We run welding as a service. We put a robot cell with a positioner on the floor of a small sheet-metal shop, look after it and charge per piece. We build these cells ourselves, 60 a year, and move them whenever a contract ends. A cell must therefore travel as one piece on a fork truck and weld again without being re-taught. One technician must be able to repair it on site.

The first contracts are for one bracket of 2 mm steel sheet, 380 x 180 x 210 mm and 3.3 kg. Its top meets its two sides corner to corner in two seams 108 mm long. An operator loads it by hand from the front. The cell has to hold it, turn it for welding and let it go. Losing power or air must not drop the arm or free the bracket.

The shops are dusty and full of spatter, at 5 to 40 °C. A fence, a controller cabinet and a welding supply stand beside the cell and aren't part of it. Wire comes on 300 mm spools (S300, EN ISO 544).

| Need | Target or limit |
|---|---|
| Load on the tool flange | 6 kg, centred up to 100 mm from the flange |
| Reach, base axis to wrist centre | at least 1.25 m |
| Seam against its taught place | within 0.5 mm |
| Half turn of the work | within 3 s |
| Welding current | 350 A |
| Supplies | 220 V single phase; air at 0.5 MPa |
| Floor space with anchors and plugs | 2.7 x 1.65 m; loose cables may overhang |
| Mass | at most 1,200 kg |
| Cost to build, without cabinet and welding supply | €20,000 |

# The design

**One base, so that nothing is taught twice**

The cell moves often, so robot and positioner can't be bolted to the floor separately: every move would shift one against the other. I put both on a welded frame of 90 mm square tube, 2,200 x 1,425 mm, with four anchor lugs. The pads under pedestal and columns are faced in one plane after welding, and dowels fix their places. A recess 1,230 mm wide and 230 mm deep lets the operator stand close to the work, whose top lies 915 mm above the floor.

A positioner held at one end only would save a column. But I estimate cradle and fixture at 220 kg, and with their middle 0.73 m from the faceplate that is 220 x 9.81 x 0.73 = 1.6 kN m of tilting on one reducer. With a tailstock each end carries about 1.1 kN. The tail bearing is self-aligning and floats 2 mm each way. The cradle grows by 1,430 x 12e-6 x 50 = 0.9 mm if welding warms it by 50 K, so it can't jam.

**How long an arm, and what turns it**

With the torch upright, its tip lies 586 mm under the wrist centre. The far end of a seam then puts the wrist centre about 0.97 m from the shoulder. I choose a lower arm of 570 mm, an elbow offset of 190 and a forearm of 640. That gives 1.24 m from the shoulder and 1.40 m from the base axis, which leaves room for other work.

Stretched level, the shoulder (J2) holds (24 x 0.29 + 22 x 0.66 + 4 x 0.5 + 8 x 0.97 + 5 x 1.36 + 6 x 1.55) x 9.81 = 460 N m, with estimated masses for links and feeder. A 4.8 N m motor through 164:1 at 80 % gives 630, and the reducer bears 600. The elbow (J3) needs about 145 N m and has 245. J1 holds no weight, only about 60 kg m² of stretched arm. Its 313 N m bring that to 110°/s in 0.37 s.

Every kilogram at the wrist costs 12 N m at the shoulder, so elbow, forearm and wrist are aluminium A356. Turret and lower arm are ductile iron, because they take the hardest blows at the end stops. The foot meets J1's blow too, but through a pin pressed 26 mm deep into a thick boss, and is plain cast iron. All are sand cast. A permanent mould at perhaps €30,000 would add €500 per casting to each of the first 60 cells, which the cost aim doesn't allow.

The positioner uses the shoulder's motor and reducer again. Even if all 220 kg lay at the cradle's top, 155 mm off the axis, it would need 335 N m of the 500 I rate it at. J1 and J3 share a 750 W motor. That means fewer spares in the van.

**A torch cable that doesn't whip**

A cable outside the wrist would be cheaper, but it snags on the clamps and wears out. I lead the 36 mm torch cable through J4, over the wrist and down through J6. J4 therefore gets a large-bore strain wave reducer with a sleeve of 50 mm bore, and four small leads pass beside the cable.

J5's motor lies in the deep root of the forearm, under the cable. A straight belt from there to the wrist would leave the beam: halfway along, its centre line would lie some 20 mm below the underside. Two belts over an idler go round the bend instead. J5 needs (6 x 0.315 + 5 x 0.12) x 9.81 = 24 N m and has 29, the tightest margin in the arm. J4 bears much the same when the wrist is turned sideways, and has 31.

For J6 I could send belts and bevel gears through J5. A geared 100 W motor beside the flange, with one spur pair of 40 and 66 teeth, is simpler and leaves the flange hollow. It gives 12 N m, and 6 kg at 100 mm off the axis asks for 6.

**Holding the bracket**

The bracket drops over a nest with 0.3 mm of play on each side. Its top rests on two copper bars that back the seams. Side jaws press with 980 N each and end 16 mm under the seams, out of the nozzle's way. Two link clamps hold the top down. Each cylinder pushes 628 N at 57 mm from the link pin and the copper bar lies 142 mm from that pin, so 250 N reach the bar. An over-centre linkage would stay shut without air, but only at one exact work height. I use plain links and a pilot-operated check valve on each clamp. All seven servo motors have brakes.

**350 A that must stay out of the bearings**

Left alone, the return current would run through bearings and reducer into the protective earth. I give it its own way: copper bars, two 50 mm² leads, tail shaft, slip ring, brushes, and a 70 mm² lead home. Two brushes of 32 x 20 mm carry 350 / 12.8 = 27 A/cm². Phenolic laminate lies under the tail housing and between cradle and brackets. The bolts there pass in insulating bushes, and the dowels between cradle and brackets are zirconia. Feeder and torch are insulated from the arm in the same way.

**Structure and leads**

The pedestal is 250 mm square tube with an 8 mm wall. The shoulder's peak of 1,500 N m bends it with only 2.5 MPa, so it is sized for stiffness. Columns, brackets and the fixture's plates are S235, sawn or cut flat, welded, then faced where they set an axis. Hoods are bent sheet.

All leads of the arm rise through J1 in a steel tube of 42 mm bore. From there the elbow's loom goes on through a 36 mm hose, and the 18 mm welding lead climbs outside in saddles. Air and one bus cable reach the cradle through the hollow tail shaft.

The main bought parts are motors, reducers, bearings, belts, cylinders, rails, valves, feeder, torch and spool holder.

**Building and mending it**

The base, pedestal and columns come first, then headstock, tailstock and cradle. The arm is built aside from the turret outward: J1 reducer, foot from below, J2, lower arm, elbow, forearm, wrist. It goes on the pedestal as one piece. The cradle's brackets slide onto dowels in the faceplates, and jack screws are set against their spacer bars before the bolts are tightened.

The leads of J4, J5 and J6 part at plugs behind covers, so a small motor comes out without pulling the harness. Keyways and pin holes in neighbouring links set the encoders to zero after a repair. The brass strips on jaws and clamps unscrew when spatter has spoilt them.

**Check against the brief**

Fork pockets, feet and the arm's prop, called for below, aren't in the model that follows. They hold up its release, and so do the test of the search for the seam, the way to bring the cradle level when its motor has failed, the checks of brake torques and welding time, and the priced parts list.

- Travel by fork truck: missed. The base lies only 10 mm above the floor and has no fork pockets, so it must first be jacked up and blocked. The base must get two fork pockets under its rails, astride the centre of mass, and feet as high under the anchor lugs. That lifts the work too; pocket height, tipping and the frame's bending have to be worked out. Whether the taught points survive a move is to be tested.
- Repair by one technician: met for leads, strips, J1's motor and, with the cradle level, the positioner's, but not yet for belts and the other motors. Arm or cradle must be propped before any belt, or any motor but J1's, comes off, because the joint then loses its brake, and J4's motor and belt come off only after feeder and torch cable. A 16 mm pin of hardened and tempered 42CrMo4, from the van's kit, locks the cradle through the head faceplate into the headstock's wall. The cradle's 335 N m load it with 335 / 0.118 = 2,840 N, which across the gap of 32 mm bends it with 226 MPa at most; the 8 mm that would do for setting the zero would see 1,810. The pin enters only with the cradle level, and how one technician brings it there when the motor has failed elsewhere has to be worked out. The cell must also carry a prop for the arm, strong enough for 460 N m; where it stands and where it bears have to be worked out. The reducers of J1 to J3 and of the positioner need a hoist, because arm or cradle has to be lifted off them. The van brings a light gantry crane that spans the base, and a trial must show that one technician manages alone.
- Dust, spatter and 5 to 40 °C: to be tested.
- Load of 6 kg: met for holding, on estimated link masses, with J5 closest to its limit; at full speed to be tested.
- Reach: met, 1.40 m.
- Seam within 0.5 mm: missed with a hot cradle on the taught path alone, and to be tested with a cold one. The nest's play takes 0.3 of it, so arm and cradle share 0.2. But 50 K push the tail-side seam (730 + 190) x 12e-6 x 50 = 0.55 mm along. So before each seam the robot feels for the bracket's side with the torch and shifts its path. That takes out both the 0.3 and the 0.55 mm and leaves the whole 0.5 sideways to search and arm, while in height, which it doesn't feel, arm and cradle still share the 0.5; how exactly it feels, and in how many seconds, is to be tested.
- Half turn: 180 / 70 = 2.6 s plus run-up; to be timed.
- 350 A: brushes and torch are rated for it, the torch only within its duty cycle. At either seam most of the current may take the nearer 50 mm² lead, so heating is to be tested. That lead too bears 350 A for only part of the time; the welding time per bracket must be set against both ratings before release.
- Loss of power or air: every axis has a brake, but the holding torques aren't shown yet. J2's must exceed 460 / 164 = 2.8 N m at the motor and the positioner's 335 / 164 = 2.0; all seven have to be checked against their data sheets. Check valves hold the two link clamps, whose 500 N outweigh the bracket's 32 N, while the other cylinders go slack. Leakage over a night is to be tested.
- Supplies: met; the drives run on 220 V single phase and the fixture on 0.5 MPa.
- Wire spools: met; the holder's 50 mm hub fits the S300's 50.5 mm bore, and its drum, 319 mm across inside, the 300 mm spool.
- Floor space: met, 2.43 m over the anchor lugs and 1.47 m to the plugs. The wire conduit hangs about 0.55 m behind the base, and that space must stay free.
- Mass: about 1,000 kg by estimate, without fork pockets, feet and prop; the first cell must be weighed with them.
- Cost: not costed; a parts list with prices must be set against the €20,000 before release. Sand castings, shared drives and welded tube serve it.

I accept some weak spots. The fixture suits one bracket. Past about 100° of J2 the arm would hit the fixture unless J1 has turned aside, so the controller bars that zone. The spacer that preloads the wrist bearings is ground to suit each wrist.

design.py (build123d, millimetres) builds the pieces and their assembly, and ends with product, the parts list, where each made piece names the folder of its shop programs. Its other words: bodies: what moves as one, the first standing still; joins: how the copies of a body hold; joints: a tree, each at 0 in the pose drawn; stops: copies that meet at the end of a range; loops: pins that close a linkage; couples: gears, screws, belts and cables; cables: drawn only; order: each copy with the way it comes from, and how far; show: about six seconds of the product at work; stands: false if it is held, hung or bolted down; mounted: what a wall, door or bench holds; carries: the load of its use; yearly: how many are made in a year; spec: the ratings, loads, sizes and flows of such a product; drives: what moves each axis; tools: tool points with their payload; tolerances: datums, sizes and fits that matter, by piece. Part 1 of 7:

FILE: design.py
"""Robotic MIG welding cell: a six-axis hollow-wrist arm on a pedestal, a headstock and tailstock positioner and an air fixture, on one base."""

import functools
import math
from bisect import bisect
from itertools import accumulate
from types import SimpleNamespace as Sizes

from build123d import *


# ---------------------------------------------------------------- main sizes
CELL_Y = 28  # middle of cradle and robot; the headstock's reducer pushes it off the middle of the base
J1_X, FOOT_Z = -865, 610  # the robot's foot on its pedestal
J2_X, J2_Z = 165, 455  # shoulder, from the foot
LOWER_ARM, ELBOW_RISE, FOREARM_LENGTH, FLANGE_DROP = 570, 190, 640, 215
TURN_Z, CRADLE_DROP = 755, 155  # positioner axis above the floor, cradle top under it
COLUMN_Y = 848
J1_RANGE, J2_RANGE, J3_RANGE = (-170, 170), (-42, 155), (-80, 80)
OVERRUN = 2  # degrees from the end of such a range to its buffer
DRAFT, LEAD_IN = 1.5, 0.8
STOCK = 3  # left on castings where they are machined
EDGE_BREAK = 0.3  # on cut edges that a hand meets

ARM = Pos(J1_X, CELL_Y, FOOT_Z)
SHOULDER = ARM * Pos(J2_X, 0, J2_Z)
ELBOW = SHOULDER * Pos(0, 0, LOWER_ARM)
FOREARM = ELBOW * Pos(0, 0, ELBOW_RISE)
WRIST = FOREARM * Pos(FOREARM_LENGTH, 0, 0)
HEAD = Pos(0, -COLUMN_Y, 0)  # in both columns' frames +y points to the cradle
TAIL = Pos(0, COLUMN_Y, 0) * Rot(0, 0, 180)
CRADLE = Pos(0, CELL_Y, TURN_Z - CRADLE_DROP)
HALF_TURN = Rot(0, 0, 180)
HERE = Location()

# ---------------------------------------------------------------- sketches and features
# A feature runs along "x", "y" or "z"; its sketch or points then lie in (y, z), (x, z) or (x, y).
PLANES = {"x": Plane.YZ, "y": Plane.XZ, "z": Plane.XY}
WAYS = {s + a: Vector(*(k * (a == b) for b in "xyz")) for a in "xyz" for s, k in (("+", 1), ("-", -1))}
CUT, KEEP = Mode.SUBTRACT, Mode.INTERSECT
CENTRE = [(0, 0)]


def spot(axis, point, at):
    return PLANES[axis].from_local_coords(point) + WAYS["+" + axis] * at


def pointing(way, point, at, toward=None):
    """A place whose z points along way ("+y"), at that point of the cross plane; toward is the way of its x."""
    return Plane(spot(way[1], point, at), x_dir=WAYS[toward] if toward else PLANES[way[1]].x_dir, z_dir=WAYS[way]).location


def polar(r, angle, about=(0, 0)):
    return about[0] + r * math.cos(math.radians(angle)), about[1] + r * math.sin(math.radians(angle))


def ring(pcd, count, start=0, about=(0, 0)):
    return [polar(pcd / 2, start + 360 * k / count, about) for k in range(count)]


def grid(first, second):
    return [(a, b) for a in first for b in second]


def both(size, middle=0):
    return middle - size, middle + size


def disc(d, at=(0, 0)):
    with BuildSketch() as sketch:
        with Locations(at):
            Circle(d / 2)
    return sketch.sketch


def outline(points):
    """A polygon; a corner given as (a, b, radius) is rounded."""
    with BuildSketch() as sketch:
        area = sum(p[0] * q[1] - p[1] * q[0] for p, q in zip(points, [*points[1:], points[0]]))
        Polygon(*[p[:2] for p in points][:: 1 if area > 0 else -1], align=None)
        for a, b, radius in (p for p in points if len(p) > 2 and p[2]):
            fillet(sketch.vertices().sort_by_distance((a, b, 0))[0], radius)
    return sketch.sketch


def rect(a0, a1, b0, b1, r=0):
    return outline([(a0, b0, r), (a1, b0, r), (a1, b1, r), (a0, b1, r)])


def square(size, r=0, at=(0, 0)):
    return rect(*both(size / 2, at[0]), *both(size / 2, at[1]), r)


def wrap(circles, inset=0):
    """The outline that a band takes round circles (a, b, radius), anticlockwise; a negative radius is hollow."""
    circles = [(a, b, r - inset) for a, b, r in circles]
    normals = [math.degrees(math.atan2(q[1] - p[1], q[0] - p[0]) - math.acos((p[2] - q[2]) / math.dist(p[:2], q[:2]))) for p, q in zip(circles, circles[1:] + circles[:1])]
    with BuildSketch() as sketch:
        with BuildLine():
            for k, (a, b, r) in enumerate(circles):
                come, go, then = normals[k - 1], normals[k], circles[(k + 1) % len(circles)]
                sweep = (go - come) % 360 if r > 0 else -((come - go) % 360)
                ThreePointArc(*(polar(r, come + sweep * f, (a, b)) for f in (0, 0.5, 1)))
                Line(polar(r, go, (a, b)), polar(then[2], go, then[:2]))
        make_face()
    return sketch.sketch


def slot(start, end, width):
    return wrap([(*start, width / 2), (*end, width / 2)])


def strip(path, t, r):
    """The section of bent sheet, t thick to the left of path, with inside radius r."""
    ways = [(Vector(q) - Vector(p)).normalized() for p, q in zip(path, path[1:])]
    right, left = [], []
    for p, come, go in zip(path, ways[:1] + ways, ways + ways[-1:]):
        turn = come.cross(go).Z
        q = Vector(p) + Vector(0, 0, 1).cross(come + go) * (t / (1 + come.dot(go)))
        radii = (0, 0) if abs(turn) < 1e-9 else (r + t, r) if turn > 0 else (r, r + t)
        right.append((*p, radii[0]))
        left.append((q.X, q.Y, radii[1]))
    return outline(right + left[::-1])


def prism(axis, sketch, start, end, mode=Mode.ADD, draft=0):
    """Extrudes a sketch from start to end; with draft it narrows toward end."""
    way = WAYS[("+" if end > start else "-") + axis]
    faces = [Pos(WAYS["+" + axis] * start) * (PLANES[axis] * face) for face in sketch.faces()]
    extrude([face if face.normal_at().dot(way) > 0 else -face for face in faces], abs(end - start), taper=draft, mode=mode)


def bosses(axis, points, d, start, end, mode=Mode.ADD):
    with Locations(*(pointing("+" + axis, p, (start + end) / 2) for p in points)):
        Cylinder(d / 2, abs(end - start), mode=mode)


def holes(axis, points, d, start, end):
    bosses(axis, points, d, start, end, CUT)


def spin(profile, axis="z", about=(0, 0), mode=Mode.ADD):
    """Revolves a profile of (radius, place along the axis)."""
    centre, way, out = spot(axis, about, 0), WAYS["+" + axis], PLANES[axis].x_dir
    revolve(Plane(centre, x_dir=out, z_dir=out.cross(way)) * outline(profile).face(), Axis(centre, way), mode=mode)


def seat(axis, about, d, mouth, floor, lead=LEAD_IN):
    """A bore with a lead-in at its mouth."""
    spin([(0, mouth), (d / 2 + lead, mouth), (d / 2, mouth + math.copysign(lead, floor - mouth)), (d / 2, floor), (0, floor)], axis, about, CUT)


def face_off(way, at, region=None, depth=2 * STOCK):
    """Machines a casting flat at that place."""
    prism(way[1], region or square(2000), at, at + (depth if way[0] == "+" else -depth), CUT)


def blend(builder, r):
    """Rounds every hollow edge of a casting."""
    part, sides = builder.part, {}
    for face in part.faces():
        for edge in face.edges():
            sides.setdefault(edge, []).append(face.normal_at(edge @ 0.5))
    fillet([edge for edge, n in sides.items() if n[0].dot(n[-1]) < 0.9 and part.is_inside(edge @ 0.5 + (n[0] - n[-1]) * 0.3)], r)


def plate(sketch, t):
    """Starts a piece as a plate that lies on z = 0."""
    prism("z", sketch, 0, t)


def hexagon(af):
    return outline(ring(af / math.cos(math.radians(30)), 6))


def gear_outline(module, teeth, backlash):
    """Involute teeth of 20 degrees, the first on +x."""
    pitch_r, pressure = module * teeth / 2, math.radians(20)
    base, root, tip = pitch_r * math.cos(pressure), pitch_r - 1.25 * module, pitch_r + module
    involute = lambda r: math.tan(a := math.acos(min(base / r, 1))) - a
    half = lambda r: math.degrees((math.pi * module - backlash) / (4 * pitch_r) + involute(pitch_r) - involute(r))
    foot, step = root + 0.35 * module, 360 / teeth
    toe = half(foot) + math.degrees(0.17 * module / root)
    tooth = [(root, -toe), (foot, -half(foot)), (pitch_r, -half(pitch_r)), (tip, -half(tip)), (tip, 0), (tip, half(tip)), (pitch_r, half(pitch_r)), (foot, half(foot)), (root, toe), (root, step - toe)]
    edges = []
    for k in range(teeth):
        p = [polar(r, angle + step * k) for r, angle in tooth]
        edges += [Edge.make_line(*p[0:2]), *(Edge.make_three_point_arc(*p[i : i + 3]) for i in (1, 3, 5)), Edge.make_line(*p[7:9]), Edge.make_line(*p[8:10])]
    return Sketch([Face(Wire(edges))])


def section(x, y0, y1, z0, z1, n, mid):
    """A full oval across X: n is 2 for an ellipse and 6 for nearly square, (above, below) its widest line mid. Both halves have draft."""
    y, half, edges = (y0 + y1) / 2, (y1 - y0) / 2, []
    for high, power in zip((z1 - mid, z0 - mid), n):
        lean = 2 * math.tan(math.radians(DRAFT)) * abs(high)
        turns = [k * math.pi / 400 for k in range(401)]
        rise = [abs(math.sin(t)) ** (2 / power) if 0 < k < 400 else 0 for k, t in enumerate(turns)]
        fine = [Vector(x, y + (half - lean * r) * math.copysign(abs(math.cos(t)) ** (2 / power), math.cos(t)), mid + high * r) for t, r in zip(turns, rise)]
        run = [0, *accumulate((b - a).length for a, b in zip(fine, fine[1:]))]
        spots = [(bisect(run, s := run[-1] * k / 12) - 1, s) for k in range(1, 12)]
        points = [fine[0], *(fine[i] + (fine[i + 1] - fine[i]) * ((s - run[i]) / (run[i + 1] - run[i])) for i, s in spots), fine[-1]]
        ways = [Vector(0, -lean, way * high).normalized() * (run[-1] / 12) for way in (1, -1)]
        edges.append(Edge.make_spline(points, ways, parameters=list(range(13)), scale=False))
    return Wire(edges)


def flowing(rows, n, mid, at, wall=0, count=18):
    """A smooth solid through rows (x, y0, y1, z0, z1) in the plane at; with wall, the room inside it."""
    rows = [(x, y0 + wall, y1 - wall, z0 + wall, z1 - wall) for x, y0, y1, z0, z1 in rows]
    rates = [[(v - u) / (b[0] - a[0]) for u, v in zip(a, b)] for a, b in zip(rows, rows[1:])]
    slopes = [rates[0], *([2 * p * q / (p + q) if p * q > 0 else 0 for p, q in zip(a, b)] for a, b in zip(rates, rates[1:])), rates[-1]]
    wires = []
    for i in range(count):
        x = rows[0][0] + (rows[-1][0] - rows[0][0]) * i / (count - 1)
        k = min(bisect([r[0] for r in rows], x), len(rows) - 1) - 1
        h = rows[k + 1][0] - rows[k][0]
        t = (x - rows[k][0]) / h
        row = [(1 + 2 * t) * (1 - t) ** 2 * a + t * (1 - t) ** 2 * h * p + t * t * (3 - 2 * t) * b + t * t * (t - 1) * h * q for a, b, p, q in zip(rows[k], rows[k + 1], slopes[k], slopes[k + 1])]
        wires.append(at * section(*row, n, mid))
    return Solid.make_loft(wires)


# ---------------------------------------------------------------- screws, with the holes that they need
# Cap screws are of class 12.9. All screws on what moves are set with medium threadlocker.
PITCH = {3: 0.5, 4: 0.7, 5: 0.8, 6: 1, 8: 1.25, 10: 1.5, 12: 1.75, 16: 2}
CLEARANCE = {3: 3.4, 4: 4.5, 5: 5.5, 6: 6.6, 8: 9, 10: 11, 12: 13.5, 16: 17.5}
COUNTERBORE = {3: 6.5, 4: 8, 5: 10, 6: 11, 8: 15, 10: 18, 12: 20, 16: 28}
CAP, BUTTON, GRUB = "ISO4762", "ISO7380", "ISO4026"
HEADS = {  # across, high, key
    CAP: {3: (5.5, 3, 2.5), 4: (7, 4, 3), 5: (8.5, 5, 4), 6: (10, 6, 5), 8: (13, 8, 6), 10: (16, 10, 8), 12: (18, 12, 10), 16: (24, 16, 14)},
    BUTTON: {3: (5.7, 1.65, 2), 4: (7.6, 2.2, 2.5), 5: (9.5, 2.75, 3), 6: (10.5, 3.3, 4)},
    GRUB: {4: (4, 0, 2), 5: (5, 0, 2.5), 10: (10, 0, 5)},
}
PLAIN, LARGE, HEAVY = "ISO7089", "ISO7093", "DIN7349"
WASHERS = {  # bore, across, thick; they are captive on their screws
    PLAIN: {4: (4.3, 9, 0.8), 12: (13, 24, 2.5)},
    LARGE: {6: (6.4, 18, 1.6)},
    HEAVY: {4: (4.3, 12, 1.6), 5: (5.3, 15, 2), 6: (6.4, 17, 3)},
}
SCREWS = {}


def seats(way, points, at, within=HERE):
    return [within * pointing(way, p, at) for p in points]


def screws(name, frames, d, length, grip, places, kind=CAP, washer=None):
    """A set of screws at places in each of frames ({body: frame, or a list of them}); they pass through grip and go on into a thread. A washer lifts them by its thickness."""
    lift = WASHERS[washer][d][2] if washer else 0
    places = [place * Pos(0, 0, lift) for place in places]
    copies = [(body, frame * place) for body, some in frames.items() for frame in (some if isinstance(some, list) else [some]) for place in places]
    SCREWS[name] = Sizes(name=name, d=d, length=length, grip=grip + lift, places=places, kind=kind, washer=washer, copies=copies)
    return SCREWS[name]


def along_screws(group, piece, d, start, end):
    with Locations(*(piece.inverse() * place * Pos(0, 0, -(start + end) / 2) for place in group.places)):
        Cylinder(d / 2, end - start, mode=CUT)


def drill(group, piece=HERE):
    """Clearance holes, in a piece that stands at that place in the screws' frame."""
    along_screws(group, piece, CLEARANCE[group.d], -0.5, group.grip + 0.5)


def counterbore(group, depth, piece=HERE):
    along_screws(group, piece, COUNTERBORE[group.d], -depth, 0)


def tap(group, piece=HERE, through=0):
    """Tapped holes, drilled three and a half pitches past the tip, or through that much."""
    along_screws(group, piece, group.d, group.grip - 0.5, group.grip + through + 0.5 if through else group.length + 3.5 * PITCH[group.d])


@functools.cache
def make_screw(kind, d, length):
    across, high, key = HEADS[kind][d]
    r, edge = d / 2, 0.6 * PITCH[d]
    head = {CAP: [(r, 0), (across / 2, 0), (across / 2, 0.9 * high), (across / 2 - 0.1 * high, high)], BUTTON: [(r, 0), (across / 2, 0), (across / 2, 0.2 * high), (0.4 * across, 0.7 * high), (0.28 * across, high)], GRUB: [(r, 0)]}[kind]
    with BuildPart() as screw:
        spin([(0, -length), (r - edge, -length), (r, edge - length), *head, (0, high)])
        prism("z", hexagon(key), high, high - (0.55 * high or 0.4 * length), CUT)
    return screw.part


def fitted(group):
    return copies(make_screw(group.kind, group.d, group.length), [place for _, place in group.copies])


@functools.cache
def make_washer(bore, across, thick):
    with BuildPart() as washer:
        plate(disc(across) - disc(bore), thick)
    return washer.part


def washers(group):
    size = WASHERS[group.washer][group.d]
    return copies(make_washer(*size), [place * Pos(0, 0, -size[2]) for _, place in group.copies])


def copies(piece, places):
    return [place * piece for place in places]


# ---------------------------------------------------------------- dowels and zero keyways
PIN_PRESS, PIN_SLIP = 0.02, 0.03  # on the diameter
DOWELS = {}
DIAMOND = Sizes(long=0.66, wide=0.38, neck=0.74)  # half diagonals of a diamond pin's head, and the relief under it, as parts of its diameter; two lands of a fifth of it are left
DIAMOND_RELIEF = 0.5
DIAMOND_UNDER, SLEEVE_UNDER = 0.01, 0.03  # how far the free end of a diamond pin and of a dowel sleeve is ground under size
ZERO = Sizes(wide=5, deep=6, long=20, pin=5.01, pin_deep=9)


def dowels(name, holders, d, length, places, grip=None, bore=0, diamond=False):
    """Pins that stand at places on a joint face, pressed grip deep into each of holders (body, frame, copy).
    A diamond pin only clocks a joint that a pilot or a round pin centres: it bears along the y of its place, and is free along the x."""
    pins = [(body, frame * place, copy) for body, frame, copy in holders for place in places]
    DOWELS[name] = Sizes(name=name, d=d, length=length, grip=grip or length / 2, bore=bore, diamond=diamond, places=places, copies=[pin[:2] for pin in pins], holders=[pin[2] for pin in pins])
    return DOWELS[name]


def ream_tight(group, piece=HERE, through=0):
    along_screws(group, piece, group.d - PIN_PRESS, -0.5, (through or group.grip) + 1.5)


def ream_slip(group, piece=HERE, through=0):
    along_screws(group, piece, group.d + PIN_SLIP, -(through or group.length - group.grip) - 1.5, 0.5)


@functools.cache
def make_pin(d, length, bore=0, head=0):
    """head: how much of its free end is ground, a pin's to a diamond and a sleeve's under size."""
    with BuildPart() as pin:
        Cylinder(d / 2, length, align=(Align.CENTER, Align.CENTER, Align.MIN))
        chamfer(pin.edges().filter_by(GeomType.CIRCLE), 0.06 * d)
        if bore:
            holes("z", CENTRE, bore, 0, length)
        if head and bore:
            prism("z", square(2 * d) - disc(d - SLEEVE_UNDER), length - head, length, CUT)
        elif head:
            x, y = DIAMOND.wide * d, DIAMOND.long * d
            prism("z", square(2 * d) - (disc(d - DIAMOND_UNDER) & outline([(x, 0), (0, y), (-x, 0), (0, -y)])), length - head, length, CUT)
            prism("z", square(2 * d) - disc(DIAMOND.neck * d), length - head, length - head + DIAMOND_RELIEF, CUT)
    return pin.part


def pinned(group):
    head = group.length - group.grip if group.diamond or group.bore else 0
    return copies(make_pin(group.d, group.length, group.bore, head), [place * Pos(0, 0, -group.grip) for _, place in group.copies])


def blind_hole(way, point, face, d, deep):
    """That deep, with the drill's point under it."""
    out = 1 if way[0] == "+" else -1
    spin([(0, face + out * STOCK), (d / 2, face + out * STOCK), (d / 2, face - out * deep), (0, face - out * (deep + 0.3 * d))], way[1], point, CUT)


def zero_keyway(way, face, about, rim, angle, long=ZERO.long):
    """It starts at a link's joint face, which looks that way, and is cut in one set-up with the joint's pilot.
    Those of two links lie in one plane in the pose as drawn: a flat ground key then enters both, and the encoder is set."""
    return Sizes(axis=way[1], face=face, floor=face + (-long if way[0] == "+" else long), path=[polar(r, angle, about) for r in (rim + 2 * ZERO.wide, rim - ZERO.deep + ZERO.wide / 2)])


def cut_zero_keyway(k):
    prism(k.axis, slot(*k.path, ZERO.wide), k.face, k.floor, CUT)


def threads(points, d, start, end, male=False, axis="z", pitch=None):
    return [{"male": male, "d": d, "pitch": pitch or PITCH[d], "from": list(spot(axis, p, start)), "to": list(spot(axis, p, end))} for p in points]


# ================================================================ bought units
# AC servo motors, each with a spring-applied brake and an absolute encoder under its cap. The flange is on z = 0, the shaft points up, the sockets lie on +y.
# The three small ones have no sockets but outlets, from which flying leads run along the case to keyed plugs.
MOTOR_130 = Sizes(flange=130, thick=12, length=200, cap=45, pilot=110, lip=6, pcd=145, screw=8, shaft=22, reach=55, key=6, end=6, socket=(30, 20), seal=(115, 2))
MOTOR_80 = Sizes(flange=80, thick=8, length=135, cap=28, pilot=70, lip=3, pcd=90, screw=6, shaft=19, reach=35, key=6, end=5, socket=(20, 12), seal=(73, 1.5))
MOTOR_60 = Sizes(flange=60, thick=7, length=100, cap=24, pilot=50, lip=3, pcd=70, screw=5, shaft=14, reach=30, key=5, end=0, socket=(14, 9))
MOTOR_40 = Sizes(flange=40, thick=6, length=95, cap=22, pilot=30, lip=2.5, pcd=46, screw=4, shaft=8, reach=27, key=3, end=0, socket=(12, 6))
GEAR_MOTOR = Sizes(flange=42, thick=55, length=145, cap=22, pilot=25, lip=2, pcd=35, screw=4, shaft=10, reach=20, key=3, end=4, socket=(12, 6))
GEAR_MOTOR_COLLAR = Sizes(d=15, top=4)  # the shoulder on its shaft
RUNNING = 0.3  # gap drawn between the parts of a unit
FIT = 0.03  # clearance of a pilot, on the diameter
PRESS = 0.01  # interference of a bearing ring, on the diameter


def motor_holes(m):
    return ring(m.pcd, 4, 45)


def motor_sockets(m):
    """Power with brake, and encoder: where the leads come in."""
    return [(0, m.flange / 2 + m.socket[1], z) for z in (m.cap + m.socket[0] - m.length, m.cap / 2 - m.length)]


def make_motor_case(m):
    half, geared = m.flange / 2, m is GEAR_MOTOR
    notch = 5 if geared else m.flange - (m.pcd / 2 - 0.9 * m.screw) * math.sqrt(2)
    body = outline([p for k in range(4) for p in (tuple(Vector(half, half - notch).rotate(Axis.Z, 90 * k))[:2], tuple(Vector(half - notch, half).rotate(Axis.Z, 90 * k))[:2])])
    with BuildPart() as case:
        prism("z", disc(m.flange + 2) if geared else square(m.flange, m.flange / 9), 0, -m.thick)
        prism("z", body, -m.thick, m.cap - m.length)
        prism("z", square(0.84 * m.flange, m.flange / 4), m.cap - m.length, -m.length)
        spin([(0, 0), ((m.pilot - FIT) / 2, 0), ((m.pilot - FIT) / 2, m.lip - 0.5), (m.pilot / 2 - 0.5, m.lip), (0, m.lip)])
        for z in (-m.thick - 0.1 * m.length, 1.9 * m.cap + m.socket[0] - m.length):  # seams of the end shield and the brake housing
            prism("z", square(m.flange + 2) - square(m.flange - 1.6), z, z - 1, CUT)
        for _, y, z in motor_sockets(m):
            prism("y", square(m.socket[0], 2, (0, z)), 0.4 * m.flange, y)
        holes("z", CENTRE, m.shaft + 2 * RUNNING, m.lip, -m.thick)
        holes("z", CENTRE, 0.5 * m.flange + 2 * RUNNING, -m.thick, m.cap - m.length)
        holes("z", motor_holes(m), m.screw if geared else CLEARANCE[m.screw], 0, -10 if geared else -m.thick)
    return case.part


def make_motor_rotor(m):
    """Rotor and shaft with its key (DIN 6885) on +x."""
    r, core, geared = m.shaft / 2, m.flange / 4, m is GEAR_MOTOR
    with BuildPart() as rotor:
        spin([(0, m.reach), (r - 0.5, m.reach), (r, m.reach - 0.5), (r, -m.thick - RUNNING), (core, -m.thick - RUNNING), (core, m.cap - m.length + RUNNING), (0, m.cap - m.length + RUNNING)])
        prism("x", slot((0, GEAR_MOTOR_COLLAR.top + m.key if geared else 0.45 * m.reach), (0, m.reach - m.key), m.key - FIT), 0, r + 0.4 * m.key)
        if geared:
            bosses("z", CENTRE, GEAR_MOTOR_COLLAR.d, m.lip + RUNNING, GEAR_MOTOR_COLLAR.top)
        if m.end:
            holes("z", CENTRE, m.end, m.reach, m.reach - 16)
    return rotor.part


def seal_groove(m):
    """For the O-ring under a motor's flange or on a reducer's output, which it squeezes by a quarter: its middle diameter, width and depth."""
    bore, cord = m.seal
    return Sizes(d=bore + cord + 1, wide=cord + 1, deep=0.75 * cord)


def cut_seal_groove(m, at):
    g = seal_groove(m)
    extrude(at * (disc(g.d + g.wide) - disc(g.d - g.wide)), g.deep, mode=CUT)


def face_seal_at(m, at):
    return at * Pos(0, 0, seal_groove(m).deep - m.seal[1] / 2)


def keyway(m):
    return rect(0, m.shaft / 2 + 0.4 * m.key + 0.3, *both(m.key / 2))


OUTPUT_PIN, J4_PIN = Sizes(d=8, long=20), Sizes(d=6, long=14)  # each clocks what is screwed to an output
J1_REDUCER = Sizes(flange=222, thick=16, body=190, back=16, front=40, out=150, face=46, pcd=206, count=12, screw=8, out_pcd=115, out_count=8, out_screw=10, bore=56, shaft=66, end=84, tail=26, in_pcd=70, in_screw=5, motor=None, ratio=32.8, seal=(90, 2), pin=OUTPUT_PIN)
J2_REDUCER = Sizes(flange=192, thick=18, body=156, back=36, front=30, out=130, face=36, pcd=175, count=12, screw=8, out_pcd=100, out_count=8, out_screw=10, shaft=36, motor=MOTOR_130, gap=84, draw=50, ratio=164, seal=(45, 2), pin=OUTPUT_PIN)
J3_REDUCER = Sizes(flange=150, thick=14, body=120, back=30, front=26, out=100, face=32, pcd=136, count=8, screw=6, out_pcd=72, out_count=8, out_screw=8, shaft=30, motor=MOTOR_80, gap=108, draw=90, ratio=149, seal=J2_REDUCER.seal, pin=OUTPUT_PIN)
J4_REDUCER = Sizes(flange=132, thick=8, body=110, back=34, front=21, out=100, face=26, pcd=122, count=8, screw=5, out_pcd=76, out_count=8, out_screw=5, bore=56, shaft=62, end=76, tail=68, in_pcd=66, in_screw=4, motor=None, ratio=50, seal=None, pin=J4_PIN)
J5_REDUCER = Sizes(flange=84, thick=7, body=64, back=28.5, front=16, out=54, face=20, pcd=74, count=12, screw=3, out_pcd=40, out_count=12, out_screw=3, bore=19, shaft=24, end=32, tail=35.5, in_pcd=25.5, in_screw=3, motor=None, ratio=120, seal=None, pin=None)
O_RING = Sizes(cord=3, deep=2.3, wide=4.2, z=-6)  # in the spigots of the cycloidal reducers
DRAW_ENGAGED = 11


def case_holes(r):
    return ring(r.pcd, r.count, 180 / r.count)


def output_holes(r):
    return ring(r.out_pcd, r.out_count, 180 / r.out_count)


def output_face(r, at):
    return at * Pos(0, 0, r.face)


def input_holes(r):
    return ring(r.in_pcd, 6)


def draw_seat(r):
    """Where the screw bears that draws a cycloidal reducer's input gear onto its motor shaft."""
    return r.motor.reach - r.gap + r.draw - DRAW_ENGAGED


def make_reducer_case(r):
    body = (r.body - FIT) / 2
    with BuildPart() as case:
        spin([(r.shaft / 2 + RUNNING, -r.back), (body - 1, -r.back), (body, 1 - r.back), (body, 0), (r.flange / 2, 0), (r.flange / 2, r.thick - 1), (r.flange / 2 - 1, r.thick), (body - 0.5, r.thick), (body - 0.5, r.front - 1), (body - 1.5, r.front), (r.out / 2 + RUNNING, r.front), (r.out / 2 + RUNNING, 2), (r.shaft / 2 + RUNNING, 2)])
        holes("z", case_holes(r), CLEARANCE[r.screw], 0, r.thick)
        if r.screw > 5:
            prism("z", disc(r.flange) - disc(r.body - 2 * O_RING.deep), *both(O_RING.wide / 2, O_RING.z), CUT)
    return case.part


def make_reducer_output(r):
    out, inner = (r.out - FIT) / 2, r.shaft / 2 + RUNNING
    with BuildPart() as output:
        spin([(inner, 2 + RUNNING), (out, 2 + RUNNING), (out, r.face - 0.5), (out - 0.5, r.face), (inner, r.face)])
        holes("z", output_holes(r), r.out_screw, r.face, r.face - 2.4 * r.out_screw)
        if r.pin:
            holes("z", ring(r.out_pcd, 1), r.pin.d + PIN_SLIP, r.face, r.face - r.pin.long / 2 - 1)
    return output.part


def make_reducer_input(r):
    with BuildPart() as shaft:
        if m := r.motor:  # the input gear, keyed on the motor shaft
            low, floor = m.lip + 4 - r.gap, m.reach - r.gap
            bosses("z", CENTRE, r.shaft, low, draw_seat(r))
            seat("z", (0, 0), m.shaft + FIT, low, floor)
            prism("z", keyway(m), low, floor, CUT)
            holes("z", CENTRE, CLEARANCE[m.end], floor, draw_seat(r))
        else:
            bosses("z", CENTRE, r.shaft, -r.tail, r.face - 1)
            bosses("z", CENTRE, r.end - FIT, -r.tail, -r.back - RUNNING)
            holes("z", CENTRE, r.bore, -r.tail, r.face)
            holes("z", input_holes(r), r.in_screw, -r.tail, 1.9 * r.in_screw - r.tail)
    return shaft.part


def spigot_seal(r):
    return round(r.body - 2 * O_RING.deep, 1), O_RING.cord


def make_o_ring(bore, cord):
    with BuildPart() as seal:
        Torus((bore + cord) / 2, cord / 2)
    return seal.part


# Rolling bearings and lip seals: bore, outside, width
TAIL_BEARING, FLANGE_BEARING = (50, 90, 23), (60, 78, 10)
J1_SEAL, J6_SEAL = (50, 65, 8), (75, 85, 4)


def make_bearing_ring(size, outer):
    bore, out, wide = size
    middle, edge = (bore + out) / 4, 0.5
    near, far = (middle + RUNNING / 2, out / 2) if outer else (middle - RUNNING / 2, bore / 2)
    broken = far - math.copysign(edge, far - near)
    with BuildPart() as race:
        spin([(near, 0.3), (near, wide - 0.3), ((near + far) / 2, wide - 0.3), ((near + far) / 2, wide), (broken, wide), (far, wide - edge), (far, edge), (broken, 0), ((near + far) / 2, 0), ((near + far) / 2, 0.3)])
    return race.part


def make_lip_seal(size):
    bore, out, wide = size
    with BuildPart() as seal:
        spin([(out / 2, 0), (out / 2, wide), (out / 2 - 1.5, wide), (out / 2 - 1.5, 1.5), (bore / 2 + 2.2, 1.5), (bore / 2 + 1.6, 0.8 * wide), (bore / 2 - 0.2, 0.7 * wide), (bore / 2 + 1, 0)])
    return seal.part


# Toothed belts and pulleys, HTD 5M and 3M
HTD5 = Sizes(pitch=5, wide=15, land=0.57, back=1.1, tooth=2.0, thick=2.9, face=17)
HTD3 = Sizes(pitch=3, wide=9, land=0.38, back=0.8, tooth=1.15, thick=1.8, face=10.4)


def pitch_radius(form, teeth):
    return teeth * form.pitch / (2 * math.pi)


def belt_run(form, teeth, first, second, start, heading, phase=0):
    """A belt from a pulley at start, whose first groove stands at phase, to the second pulley in that heading."""
    r1, r2, apart = pitch_radius(form, first), pitch_radius(form, second), teeth * form.pitch / 2
    for _ in range(20):
        lean = math.asin((r1 - r2) / apart)
        apart = (teeth * form.pitch - r1 * (math.pi + 2 * lean) - r2 * (math.pi - 2 * lean)) / (2 * math.cos(lean))
    leaves, span = math.radians(heading + 90) - lean, apart * math.cos(lean)
    shift = (leaves - math.radians(phase)) * r1 % form.pitch
    return Sizes(form=form, teeth=teeth, first=first, second=second, r1=r1, r2=r2, lean=lean, leaves=leaves, span=span, shift=shift, start=start, end=polar(apart, heading, start), phase=math.degrees(leaves - (shift - span) % form.pitch / r2))


def make_belt(b):
    form, wrapped = b.form, b.r2 * (math.pi - 2 * b.lean)
    back = b.leaves - math.pi + 2 * b.lean

    def point(s, out):
        s %= b.teeth * form.pitch
        for length, centre, r, angle, straight in ((b.span, b.start, b.r1, b.leaves, True), (wrapped, b.end, b.r2, b.leaves, False), (b.span, b.end, b.r2, back, True), (math.inf, b.start, b.r1, back, False)):
            if s < length:
                return polar(s, math.degrees(angle) - 90, polar(r + out, math.degrees(angle), centre)) if straight else polar(r + out, math.degrees(angle - s / r), centre)
            s -= length

    tooth = [(-0.5, 0), (-0.25, 0.9), (0.25, 0.9), (0.5, 0)]
    inside = [point(b.shift + k * form.pitch + along * form.thick, -form.land - deep * form.tooth) for k in range(b.teeth) for along, deep in tooth]
    with BuildPart() as belt:
        prism("z", wrap([(*b.start, b.r1 + form.back), (*b.end, b.r2 + form.back)]), *both(form.wide / 2))
        prism("z", outline(inside), *both(form.wide), CUT)
    return belt.part


def toothed_rim(form, teeth, start, end, flanges=()):
    r = pitch_radius(form, teeth) - form.land
    groove = [(-0.54, 0), (-0.36, 1.06), (0.36, 1.06), (0.54, 0)]
    prism("z", outline([polar(r - deep * form.tooth, 360 * k / teeth + math.degrees(along * form.thick / r)) for k in range(teeth) for along, deep in groove]), start, end)
    for z0, z1 in flanges:
        bosses("z", CENTRE, 2 * r + 5, z0, z1)


def make_motor_pulley(form, teeth, m, hub):
    """Keyed, with a set screw in its hub; the belt runs on z = 0."""
    half = form.face / 2
    with BuildPart() as pulley:
        toothed_rim(form, teeth, -half, half, [(-half - 1, -half), (half, half + 1)])
        bosses("z", CENTRE, m.shaft + 14, -half - 1 - hub, -half)
        holes("z", CENTRE, m.shaft + FIT, -half - 1 - hub, half + 1)
        prism("z", keyway(m), -half - 1 - hub, half + 1, CUT)
        holes("y", [(0, -half - 1 - hub / 2)], 4, 0, m.shaft / 2 + 7)
    return pulley.part


def make_hollow_pulley(form, teeth, r, web, flange=0):
    """Screwed to a reducer's input end, which reaches down to z = web; the belt runs on z = 0, between flanges that thick."""
    half = form.face / 2
    with BuildPart() as pulley:
        toothed_rim(form, teeth, -half, half, [(-half - flange, -half), (half, half + flange)] if flange else ())
        if web > half - 3:
            bosses("z", CENTRE, r.end + 6, half, web + 3)
        seat("z", (0, 0), r.end, max(half + flange, web + 3), web)
        if flange:
            holes("z", CENTRE, r.end + 2, -half - flange, -half)
        holes("z", CENTRE, r.bore, -half, web)
        holes("z", input_holes(r), CLEARANCE[r.in_screw], -half, web)
    return pulley.part


IDLER = Sizes(teeth=40, stud=12, low=-7, high=17, grip=20)  # for two belts, the first on z = 0


def make_idler_wheel():
    with BuildPart() as wheel:
        toothed_rim(HTD3, IDLER.teeth, IDLER.low + 1.5, IDLER.high - 1.3, [(IDLER.low + 0.5, IDLER.low + 1.5), (IDLER.high - 1.3, IDLER.high - 0.3)])
        holes("z", CENTRE, IDLER.stud + RUNNING, IDLER.low, IDLER.high)
        holes("z", CENTRE, 2 * IDLER.stud + RUNNING, -RUNNING, 10 + RUNNING)
    return wheel.part


def make_idler_stud():
    with BuildPart() as stud:
        bosses("z", CENTRE, IDLER.stud, IDLER.low, IDLER.high)
        bosses("z", CENTRE, 2 * IDLER.stud, 0, 10)  # the inner rings of its two bearings
        holes("z", CENTRE, CLEARANCE[5], IDLER.low, IDLER.high)
        holes("z", CENTRE, COUNTERBORE[5] - 1, IDLER.low + IDLER.grip, IDLER.high)
    return stud.part


# Hose and cable fittings: thread, length of thread, across flats, height, bore
GLAND_32, GLAND_25, GLAND_20, GLAND_16 = (32, 8, 44, 28, 26), (25, 10, 30, 30, 21), (20, 8, 25, 27, 13), (16, 7, 19, 23, 10)
SUPPLY_GLAND = (32, 8, 36, 32, 26)


def make_gland(size):
    thread, deep, flats, high, bore = size
    with BuildPart() as gland:
        prism("z", hexagon(flats), 0, 0.3 * high)
        spin([(0, -deep), (thread / 2, -deep), (thread / 2, 0), (0.48 * flats, 0), (0.48 * flats, 0.85 * high), (bore / 2 + 1.5, high), (0, high)])
        holes("z", CENTRE, bore, -deep, high)
    return gland.part


# Rubber bushes for cables: hole, length, bore, collar. They are slit, and go in once the plugs have passed the hole; the slit isn't drawn
COLUMN_BUSH, SHAFT_BUSH, LEAD_BUSH = (32, 15, 27, 37), (24, 8, 20, 28), (16, 6, 13, 20)
HUB_BUSH = Sizes(side=12, long=24, bore=8.8, squeeze=0.4, lip=2)  # square, for an open notch, with lips at both ends


def make_bush(size):
    hole, long, bore, collar = size
    with BuildPart() as bush:
        spin([(bore / 2, -long), (hole / 2 - 0.4, -long), (hole / 2 + 0.2, 1 - long), (hole / 2 + 0.2, 0), (collar / 2, 0), (collar / 2, 2, 1), (bore / 2, 2, 1.5)])
    return bush.part


def make_hub_bush():
    b = HUB_BUSH
    with BuildPart() as bush:
        plate(square(b.side + b.squeeze, 1), b.long)
        for start in (-b.lip, b.long):
            prism("z", rect(*both(b.side / 2), *both(b.side / 2 + b.lip), 1), start, start + b.lip)
        holes("z", CENTRE, b.bore, -b.lip, b.long + b.lip)
    return bush.part


CLINCH, BOND_CLINCH = Sizes(d=7.9, high=2, shank=5.4, deep=0.9, thread=4), Sizes(d=11, high=4, shank=8.7, deep=0.9, thread=6)


def make_clinch_nut(c):
    with BuildPart() as nut:
        plate(disc(c.d), c.high)
        bosses("z", CENTRE, c.shank, -c.deep, 0)
        holes("z", CENTRE, c.thread, -c.deep, c.high)
    return nut.part


LOCK_NUT = Sizes(d=10, flats=16, high=8.4)


def make_lock_nut():
    with BuildPart() as nut:
        plate(hexagon(LOCK_NUT.flats) - disc(LOCK_NUT.d), LOCK_NUT.high)
    return nut.part


HOSE_ELBOW = Sizes(high=50, reach=42, d=42)  # the hose comes in along +x


def make_hose_elbow():
    thread, deep, flats, _, bore = GLAND_32
    e = HOSE_ELBOW
    with BuildPart() as elbow:
        prism("z", hexagon(flats), 0, 8)
        bosses("z", CENTRE, thread, -deep, 0)
        prism("y", outline([(-e.d / 2, 8), (e.d / 2, 8), (e.d / 2, e.high + e.d / 2, 30), (-e.d / 2, e.high + e.d / 2)]), *both(e.d / 2))
        bosses("x", [(0, e.high)], e.d + 2, -e.reach / 4, -e.reach)
        holes("z", CENTRE, bore, -deep, e.high)
        prism("y", outline([(-e.reach, e.high - 15), (-15, e.high - 15, 10), (-15, 12), (15, 12), (15, e.high + 15, 24), (-e.reach, e.high + 15)]), *both(15), CUT)
    return elbow.part


SADDLE, SUPPLY_SADDLE = (Sizes(bore=bore, wide=20, apart=bore + 26, foot=7, high=bore + 9) for bore in (18, 26))
SADDLE_HOLES, SUPPLY_SADDLE_HOLES = (grid(both(s.apart / 2), [0]) for s in (SADDLE, SUPPLY_SADDLE))


def make_saddle(s):
    half = s.bore / 2 + 5
    with BuildPart() as saddle:
        prism("y", rect(*both(s.apart / 2 + 7), 0, s.foot), *both(s.wide / 2))
        prism("y", outline([(-half, 0), (half, 0), (half, s.high, half - 2), (-half, s.high, half - 2)]), *both(s.wide / 2))
        holes("y", [(0, s.high / 2)], s.bore + 0.4, *both(s.wide))
        holes("z", grid(both(s.apart / 2), [0]), CLEARANCE[5], 0, s.foot)
    return saddle.part


# Rubber-lined P-clips: the screw is on z, the loop lies toward +x, the cable runs along y
P_CLIP, SMALL_P_CLIP = (Sizes(bore=bore, wide=12, tab=3, reach=bore / 2 + 7.5, high=bore / 2 + 1.5) for bore in (15, 6))


def make_p_clip(c):
    with BuildPart() as clip:
        prism("y", square(2 * c.high, c.high - 0.5, (c.reach, c.high)) + rect(-c.wide / 2, c.reach, 0, c.tab), *both(c.wide / 2))
        holes("y", [(c.reach, c.high)], c.bore, *both(c.wide))
        holes("z", CENTRE, CLEARANCE[5], 0, c.tab)
    return clip.part


# Heavy connectors of two sizes, 10B and 16A, so that neither plug enters the other's socket
POWER_CONNECTOR = Sizes(wide=43, long=93, flange=5, high=62, body=(20, 36), opening=(35, 60), holes=grid(both(16), both(41.5)), screw=4, x=52)
ENCODER_CONNECTOR = Sizes(wide=29, long=96, flange=5, high=62, body=(13, 39), opening=(22, 70), holes=grid(both(8.75), both(43)), screw=3, x=-6)
CONNECTORS = [POWER_CONNECTOR, ENCODER_CONNECTOR]


def make_socket(c):
    """With its two locking levers, drawn shut."""
    half, end = c.body
    with BuildPart() as socket:
        plate(rect(*both(c.wide / 2), *both(c.long / 2), 4), c.flange)
        prism("z", rect(*both(half), *both(end), 4), c.flange, 26)
        prism("z", rect(*both(half - 4), *both(end - 8)), -10, 0)
        prism("z", rect(*both(half - 4), *both(end - 6)), 12, 26, CUT)
        holes("z", c.holes, CLEARANCE[c.screw], 0, c.flange)
        for side in (1, -1):
            for hand in (1, -1):
                bosses("x", [(side * 14, 16)], 7, hand * half, hand * (half + 5))
                prism("x", outline([(side * y, z) for y, z in ((8, 10), (20, 10), (51, 22), (51, 29), (30, 29), (26, 37), (16, 37))]), hand * (half + 1), hand * (half + 4))
            prism("x", rect(side * 47, side * 51, 22, 29), *both(half + 1))
    return socket.part


def make_plug(c):
    half, end = c.body
    with BuildPart() as plug:
        prism("z", rect(*both(half), *both(end), 4), 26, c.high, draft=3)
        prism("z", rect(*both(half - 4), *both(end - 6)), 13, 26)
        bosses("y", [(0, 45)], half + 6, 0, 52)  # side entry
    return plug.part


SMALL_LEAD = 4  # of the J4, J5 and J6 motors
LEAD_PLUG = Sizes(d=10, long=30)
CLIP = Sizes(t=1.5, gap=SMALL_LEAD + 0.2, leads=10)  # the two leads lie under it, that far along +y


def make_lead_plug():
    """A keyed plug in its coupling."""
    with BuildPart() as plug:
        plate(disc(LEAD_PLUG.d), LEAD_PLUG.long)
        chamfer(plug.edges().filter_by(GeomType.CIRCLE), 2)
        holes("z", CENTRE, SMALL_LEAD, 0, LEAD_PLUG.long)
    return plug.part


def make_lead_clip():
    lip = CLIP.leads + SMALL_LEAD + 0.5
    with BuildPart() as clip:
        plate(rect(*both(4), -4.5, lip + 2), CLIP.t)
        prism("z", rect(*both(4), lip, lip + 2), 0, 1 - CLIP.gap)
        holes("z", CENTRE, CLEARANCE[3], 0, CLIP.t)
    return clip.part


WELD_LUG = Sizes(palm=18, t=4, barrel=16, long=24, reach=20)  # its barrel lies toward +x


def make_weld_lug(angled):
    g = WELD_LUG
    with BuildPart() as lug:
        plate(slot((0, 0), (g.reach, 0), g.palm), g.t)
        if angled:
            bosses("z", [(g.reach, 0)], g.barrel, 0, g.long)
        else:
            bosses("x", [(0, g.barrel / 2 + 1)], g.barrel, g.reach, g.reach + g.long)
        holes("z", CENTRE, CLEARANCE[8], 0, g.t)
    return lug.part


BOND_LUG = Sizes(screw=6, palm=12, t=2, barrel=7, reach=22)  # its barrel lies toward +x


def make_bonding_lug():
    g = BOND_LUG
    with BuildPart() as lug:
        plate(slot((0, 0), (g.palm / 2, 0), g.palm), g.t)
        bosses("x", [(0, g.barrel / 2 + 0.5)], g.barrel, g.palm - 3, g.reach)
        holes("z", CENTRE, CLEARANCE[g.screw], 0, g.t)
    return lug.part


BUFFER = Sizes(d=36, sleeve=24, high=24, grip=14, screw=10, length=30)  # of J3: a rubber ring on a steel sleeve
STOP_RING = Sizes(d=50, bore=22, high=25)  # of J1 and J2: polyurethane, which gives half its wall


def make_buffer_sleeve():
    with BuildPart() as sleeve:
        plate(disc(BUFFER.sleeve), BUFFER.high)
        holes("z", CENTRE, CLEARANCE[BUFFER.screw], 0, BUFFER.grip)
        holes("z", CENTRE, COUNTERBORE[BUFFER.screw], BUFFER.grip, BUFFER.high)
    return sleeve.part


def make_stop_buffer():
    with BuildPart() as buffer:
        spin([(BUFFER.sleeve / 2, 2), (BUFFER.d / 2, 2, 1.5), (BUFFER.d / 2, BUFFER.high - 2, 1.5), (BUFFER.sleeve / 2, BUFFER.high - 2)])
    return buffer.part


def make_stop_ring():
    s = STOP_RING
    with BuildPart() as buffer:
        spin([(s.bore / 2, 0), (s.d / 2, 0, 2), (s.d / 2, s.high, 2), (s.bore / 2, s.high)])
    return buffer.part


STANDOFF = 15


def make_standoff():
    with BuildPart() as standoff:
        plate(hexagon(5.5), STANDOFF)
        holes("z", CENTRE, 3, 0, STANDOFF)
    return standoff.part


# Profile rail, size 20, along y
RAIL = Sizes(wide=20, high=17.5, pitch=60, block=(63, 77, 30), holes=grid(both(26.5), both(20)))
RAIL_SEAT = Sizes(deep=2, play=1, beyond=7, corner=6)  # a milled groove; the rail is pushed against its -x shoulder
SUNK = Pos(0, 0, -RAIL_SEAT.deep)


def rail_section(play=0):
    w, h = RAIL.wide / 2 + play, RAIL.high + play
    side = [(w, 0), (w, 7 + play), (w - 2.5, 9 + play), (w - 2.5, 11 - play), (w, 13 - play), (w, h)]
    return outline(side + [(-a, b) for a, b in side[::-1]])


def rail_holes(count):
    return [(0, RAIL.pitch * (k - (count - 1) / 2)) for k in range(count)]


def rail_seat(length):
    return rect(-RAIL.wide / 2, RAIL.wide / 2 + RAIL_SEAT.play, *both(length / 2 + RAIL_SEAT.beyond), RAIL_SEAT.corner)


def make_rail(count, length):
    with BuildPart() as rail:
        prism("y", rail_section(), *both(length / 2))
        holes("z", rail_holes(count), 6, 0, RAIL.high)
        holes("z", rail_holes(count), 9.5, 9, RAIL.high)
    return rail.part


def make_rail_block():
    wide, long, high = RAIL.block
    with BuildPart() as block:
        prism("y", rect(*both(21), 4.6, high - 0.5, 2), *both(long / 2))
        prism("y", rect(*both(wide / 2), high - 10, high), *both(25))
        prism("y", rail_section(0.05), *both(long), CUT)
        holes("z", RAIL.holes, 6, high, high - 10)
    return block.part


# Air cylinders with reed switches. The front face is on z = 0, the rod points up, the ports lie on +y.
PISTON, PORT_INSET = 14, 14
SPARE = 3  # stroke that is left when a cylinder bears on the work
ROD_END = Sizes(thread=16, pitch=1.5, long=32, flats=24, nut=8, inside=8, deep=14)  # outside thread and lock nut of the slide cylinders; inside thread of the compact ones
FORK = Sizes(wide=24, gap=12.2, pin=12, deep=24, long=48)  # clevis ISO 8140 for an M12 x 1.25 rod


def air_cylinder(stroke, home, pulls=False, collar=None, guide=None, **sizes):
    """home is the rod's end when it is right in, out where it stands on the work. ISO 15552 cylinders have a collar; compact ones have none, but may have a long guide bush."""
    run = SPARE if pulls else stroke - SPARE
    cap = (sizes["length"] - PISTON - stroke) / 2  # the piston runs in the middle of the barrel, its magnet from switch to switch
    return Sizes(stroke=stroke, travel=stroke - SPARE, out=home + run, cap=cap, piston=run - stroke - cap, collar=collar, guide=guide, **sizes)


SLIDE_CYLINDER = air_cylinder(50, 37, side=65, length=156, bore=50, rod=20, collar=(40, 27), holes=grid(both(23.25), both(23.25)))
CLAMP_CYLINDER = air_cylinder(80, 76, side=54, length=195, bore=40, rod=16, collar=(35, 21), holes=grid(both(36), both(18)))  # with rear flange MF2 and clevis
COMPACT = {"side": 48, "length": 70, "bore": 32, "holes": [(-17, -7), (17, -63)]}
PULL_CYLINDER = air_cylinder(25, 27, pulls=True, rod=16, guide=(30, 24), **COMPACT)  # a clamp cylinder: rod and bush bear the offset pad, 302 N at 64 mm
MIDDLE_CYLINDER = air_cylinder(25, 78, pulls=True, rod=12, **COMPACT)
REAR_FLANGE = 10
CHECK_VALVE = Sizes(thread=13, pitch=1.337, deep=6, d=20, long=34, inlet=11, pilot=27, reach=20)  # G1/4


def cylinder_ports(c):
    return [(0, c.side / 2 + 14, z) for z in (-PORT_INSET, PORT_INSET - c.length + (16 if c is CLAMP_CYLINDER else 0))]


REED = Sizes(wide=4, long=22, high=5)  # it sits in a square groove that is half sunk in the barrel


def switch_groove(c):
    return ((c.bore + 8) / 2, 0) if c is CLAMP_CYLINDER else (c.side / 2, -c.side / 7)


def switch_seats(c, hand):
    """One for each end of the stroke, on the barrel's +x or -x side."""
    x, y = switch_groove(c)
    return seats("+x" if hand > 0 else "-x", grid([y], both(-c.stroke / 2, -c.length / 2)), hand * (x - REED.wide / 2))


def make_reed_switch():
    with BuildPart() as switch:
        plate(rect(*both(REED.wide / 2), *both(REED.long / 2), 1), REED.high)
    return switch.part


def rod_section(c, play=0):
    """The compact cylinders' rods have flats, so that they can't turn."""
    return disc(c.rod + play) if c.collar else disc(c.rod + play) & rect(*both(c.rod), *both((c.rod + play) / 2 - 1))

def make_cylinder_barrel(c):
    with BuildPart() as barrel:
        if c is CLAMP_CYLINDER:  # round tube, square caps, rear flange
            bosses("z", CENTRE, c.bore + 8, 0, -c.length)
            for x in both(switch_groove(c)[0]):
                prism("z", square(REED.wide, at=(x, 0)), 0, -c.length, CUT)
            prism("z", square(c.side, 16), 0, -33)
            prism("z", square(c.side, 16), REAR_FLANGE - c.length, REAR_FLANGE + 33 - c.length)
            prism("z", rect(*both(45), *both(c.side / 2), 4), -c.length, REAR_FLANGE - c.length)
            holes("z", c.holes, CLEARANCE[8], -c.length, REAR_FLANGE - c.length)
        else:
            prism("z", square(c.side, 5), 0, -c.length)
            for y in both(c.side / 7):  # grooves for the reed switches
                for x in both(c.side / 2):
                    prism("z", square(REED.wide, at=(x, y)), 0, -c.length, CUT)
            if c.collar:
                bosses("z", CENTRE, c.collar[0], -c.length, -c.length - 4)
                holes("z", c.holes, 8, -c.length, 16 - c.length)
            else:
                holes("y", c.holes, CLEARANCE[5], *both(c.side))
        if nose := c.collar or c.guide:
            bosses("z", CENTRE, nose[0], 0, nose[1])
        ports = [(x, z) for x, _, z in cylinder_ports(c)]
        if c is CLAMP_CYLINDER:  # its rear port takes the check valve
            holes("y", [ports.pop()], CHECK_VALVE.thread, c.side / 2 - CHECK_VALVE.deep - 2, c.side / 2)
        bosses("y", ports, 13, c.side / 2 - 4, c.side / 2 + 14)  # push-in throttle fittings for 8 mm tube
        holes("z", CENTRE, c.bore, -c.cap, c.cap - c.length)
        prism("z", rod_section(c, 0.06), c.out, -c.cap, CUT)
    return barrel.part


def make_cylinder_rod(c):
    with BuildPart() as rod:
        bosses("z", CENTRE, c.bore - 0.06, c.piston, c.piston - PISTON)
        prism("z", rod_section(c), c.piston, c.out - (FORK.deep if c is CLAMP_CYLINDER else 0))
        if c is CLAMP_CYLINDER:
            prism("x", outline([(-12, c.out - FORK.long), (12, c.out - FORK.long), (12, c.out + 14, 11), (-12, c.out + 14, 11)]), *both(FORK.wide / 2))
            prism("x", rect(-13, 13, c.out - FORK.deep, c.out + 15), *both(FORK.gap / 2), CUT)
            holes("x", [(0, c.out)], FORK.pin + PIN_SLIP, *both(FORK.wide))
        elif c is SLIDE_CYLINDER:
            prism("z", hexagon(ROD_END.flats), c.out, c.out + ROD_END.nut)
            bosses("z", CENTRE, ROD_END.thread, c.out, c.out + ROD_END.long)
        else:
            holes("z", CENTRE, ROD_END.inside, c.out, c.out - ROD_END.deep)
    return rod.part


def make_check_valve():
    """Keeps the air behind the piston until the pilot port has pressure, or its button is pressed. Both tubes come in along +y."""
    v = CHECK_VALVE
    with BuildPart() as valve:
        spin([(0, -v.deep), (v.thread / 2, -v.deep), (v.thread / 2, 0), (v.d / 2, 0), (v.d / 2, v.long, 2), (4, v.long), (4, v.long + 3), (0, v.long + 3)])
        bosses("y", [(0, v.inlet)], 13, 0, -v.reach)
        bosses("y", [(0, v.pilot)], 9, 0, -v.reach)
    return valve.part


DUMP_VALVE = Sizes(wide=70, long=100, high=56, ear=6, holes=grid(both(43), [0]), ports=(-18, 18), socket=(0, 78))


def make_dump_valve():
    """Two valves in series, each of which shuts the supply and vents the fixture when its coil drops."""
    v = DUMP_VALVE
    with BuildPart() as valve:
        plate(rect(*both(v.wide / 2 + 16), *both(14), 4), v.ear)
        plate(rect(*both(v.wide / 2), *both(v.long / 2), 4), v.high)
        prism("z", rect(*both(v.wide / 2 - 4), v.long / 2, v.long - 6, 3), 8, v.high - 8)  # coils and pressure switch
        bosses("z", [v.socket], 14, v.high - 8, v.high + 6)
        bosses("z", grid(v.ports, [-v.long / 4]), 14, v.high, v.high + 12)
        bosses("y", [(0, v.high / 2)], 24, -v.long / 2, -v.long / 2 - 36)  # silencer
        holes("z", v.holes, CLEARANCE[6], 0, v.ear)
    return valve.part


VALVES = Sizes(wide=60, long=96, base=22, high=58, holes=grid([0], both(42)), stations=(-27, -9, 9, 27))


def make_valve_block():
    with BuildPart() as block:
        plate(rect(*both(VALVES.wide / 2), *both(VALVES.long / 2), 3), VALVES.base)
        for y in VALVES.stations:
            prism("z", rect(*both(VALVES.wide / 2 - 2), *both(8, y), 2), VALVES.base, VALVES.high - 10)
        bosses("z", grid(both(12), VALVES.stations), 13, VALVES.high - 10, VALVES.high)
        holes("z", VALVES.holes, CLEARANCE[5], 0, VALVES.base)
    return block.part


# Bus node: eight M8 inputs and M12 sockets for bus and valves on top, and one M12 on each side, by which the bus goes on
NODE = Sizes(wide=30, long=140, high=24, ear=8, socket=7, holes=grid([0], both(64)), columns=both(7.5), rows=(-40, -27, -14, -1), bus=(0, 26), valves=(0, 48), onward=(-50, 16))


def make_bus_node():
    n = NODE
    with BuildPart() as node:
        plate(rect(*both(n.wide / 2), *both(n.long / 2), 4), n.ear)
        plate(rect(*both(n.wide / 2), *both(n.long / 2 - 12)), n.high)
        bosses("z", grid(n.columns, n.rows), 9, n.high, n.high + n.socket)
        bosses("z", [n.bus, n.valves], 14, n.high, n.high + n.socket)
        bosses("x", [n.onward], 14, *both(n.wide / 2 + 2))
        holes("z", n.holes, CLEARANCE[5], 0, n.ear)
    return node.part


# ================================================================ the robot
def case_screws(name, frames, r, at, length):
    return screws(name, frames, r.screw, length, r.thick, seats("+z", case_holes(r), r.thick, at))


def output_screws(name, frames, r, at, length, grip, washer=None):
    return screws(name, frames, r.out_screw, length, grip, seats("+z", output_holes(r), r.face + grip, at), washer=washer)


def input_screws(name, frames, r, at, length, grip):
    return screws(name, frames, r.in_screw, length, grip, seats("-z", input_holes(r), -r.tail - grip, at))


def motor_screws(name, frames, m, at, length):
    return screws(name, frames, m.screw, length, m.thick, seats("-z", motor_holes(m), -m.thick, at))


def draw_screw(name, frames, r, at):
    return screws(name, frames, r.motor.end, r.draw, r.draw - DRAW_ENGAGED, seats("+z", CENTRE, draw_seat(r), at))


def grub_screw(name, frames, d, m, at, z):
    """Bears on a motor's shaft, a quarter turn from the key."""
    return screws(name, frames, d, 6, 0, seats("+y", [(0, z)], m.shaft / 2 + 6, at), GRUB)


def output_dowel(name, holder, r, at):
    """Pressed into its link on the bench, so that no press force crosses the reducer's bearings; its head slips into the output."""
    return dowels(name, [holder], r.pin.d, r.pin.long, seats("-z", ring(r.out_pcd, 1), r.face, at), diamond=True)


# Stretched out at full speed the arm brings 109 J to the J1 stop and 77 J to those of J2. Ring and joint give 10 mm, so the peaks are 22 and 15 kN,
# and a pin bends with 450 MPa, of the 750 that it bears when hardened and tempered
STOP_PIN = Sizes(d=20, press=0.03, deep=26, head=28, head_t=2.5, puller=(8, 14), boss=42)
STOP_SOCKET = STOP_PIN.deep + 1


def make_stop_pin():
    """Pressed into its link up to the shoulder, with the ring under its head; the thread is for a puller."""
    p, neck, high = STOP_PIN, STOP_RING.bore / 2, STOP_RING.high
    shank, top = (p.d + p.press) / 2, high + p.head_t
    with BuildPart() as pin:
        spin([(0, -p.deep), (shank - 1, -p.deep), (shank, 1 - p.deep), (shank, 0), (neck, 0), (neck, high), (p.head / 2, high), (p.head / 2, top - 0.5), (p.head / 2 - 0.5, top), (0, top)])
        holes("z", CENTRE, p.puller[0], top, top - p.puller[1])
    return pin.part
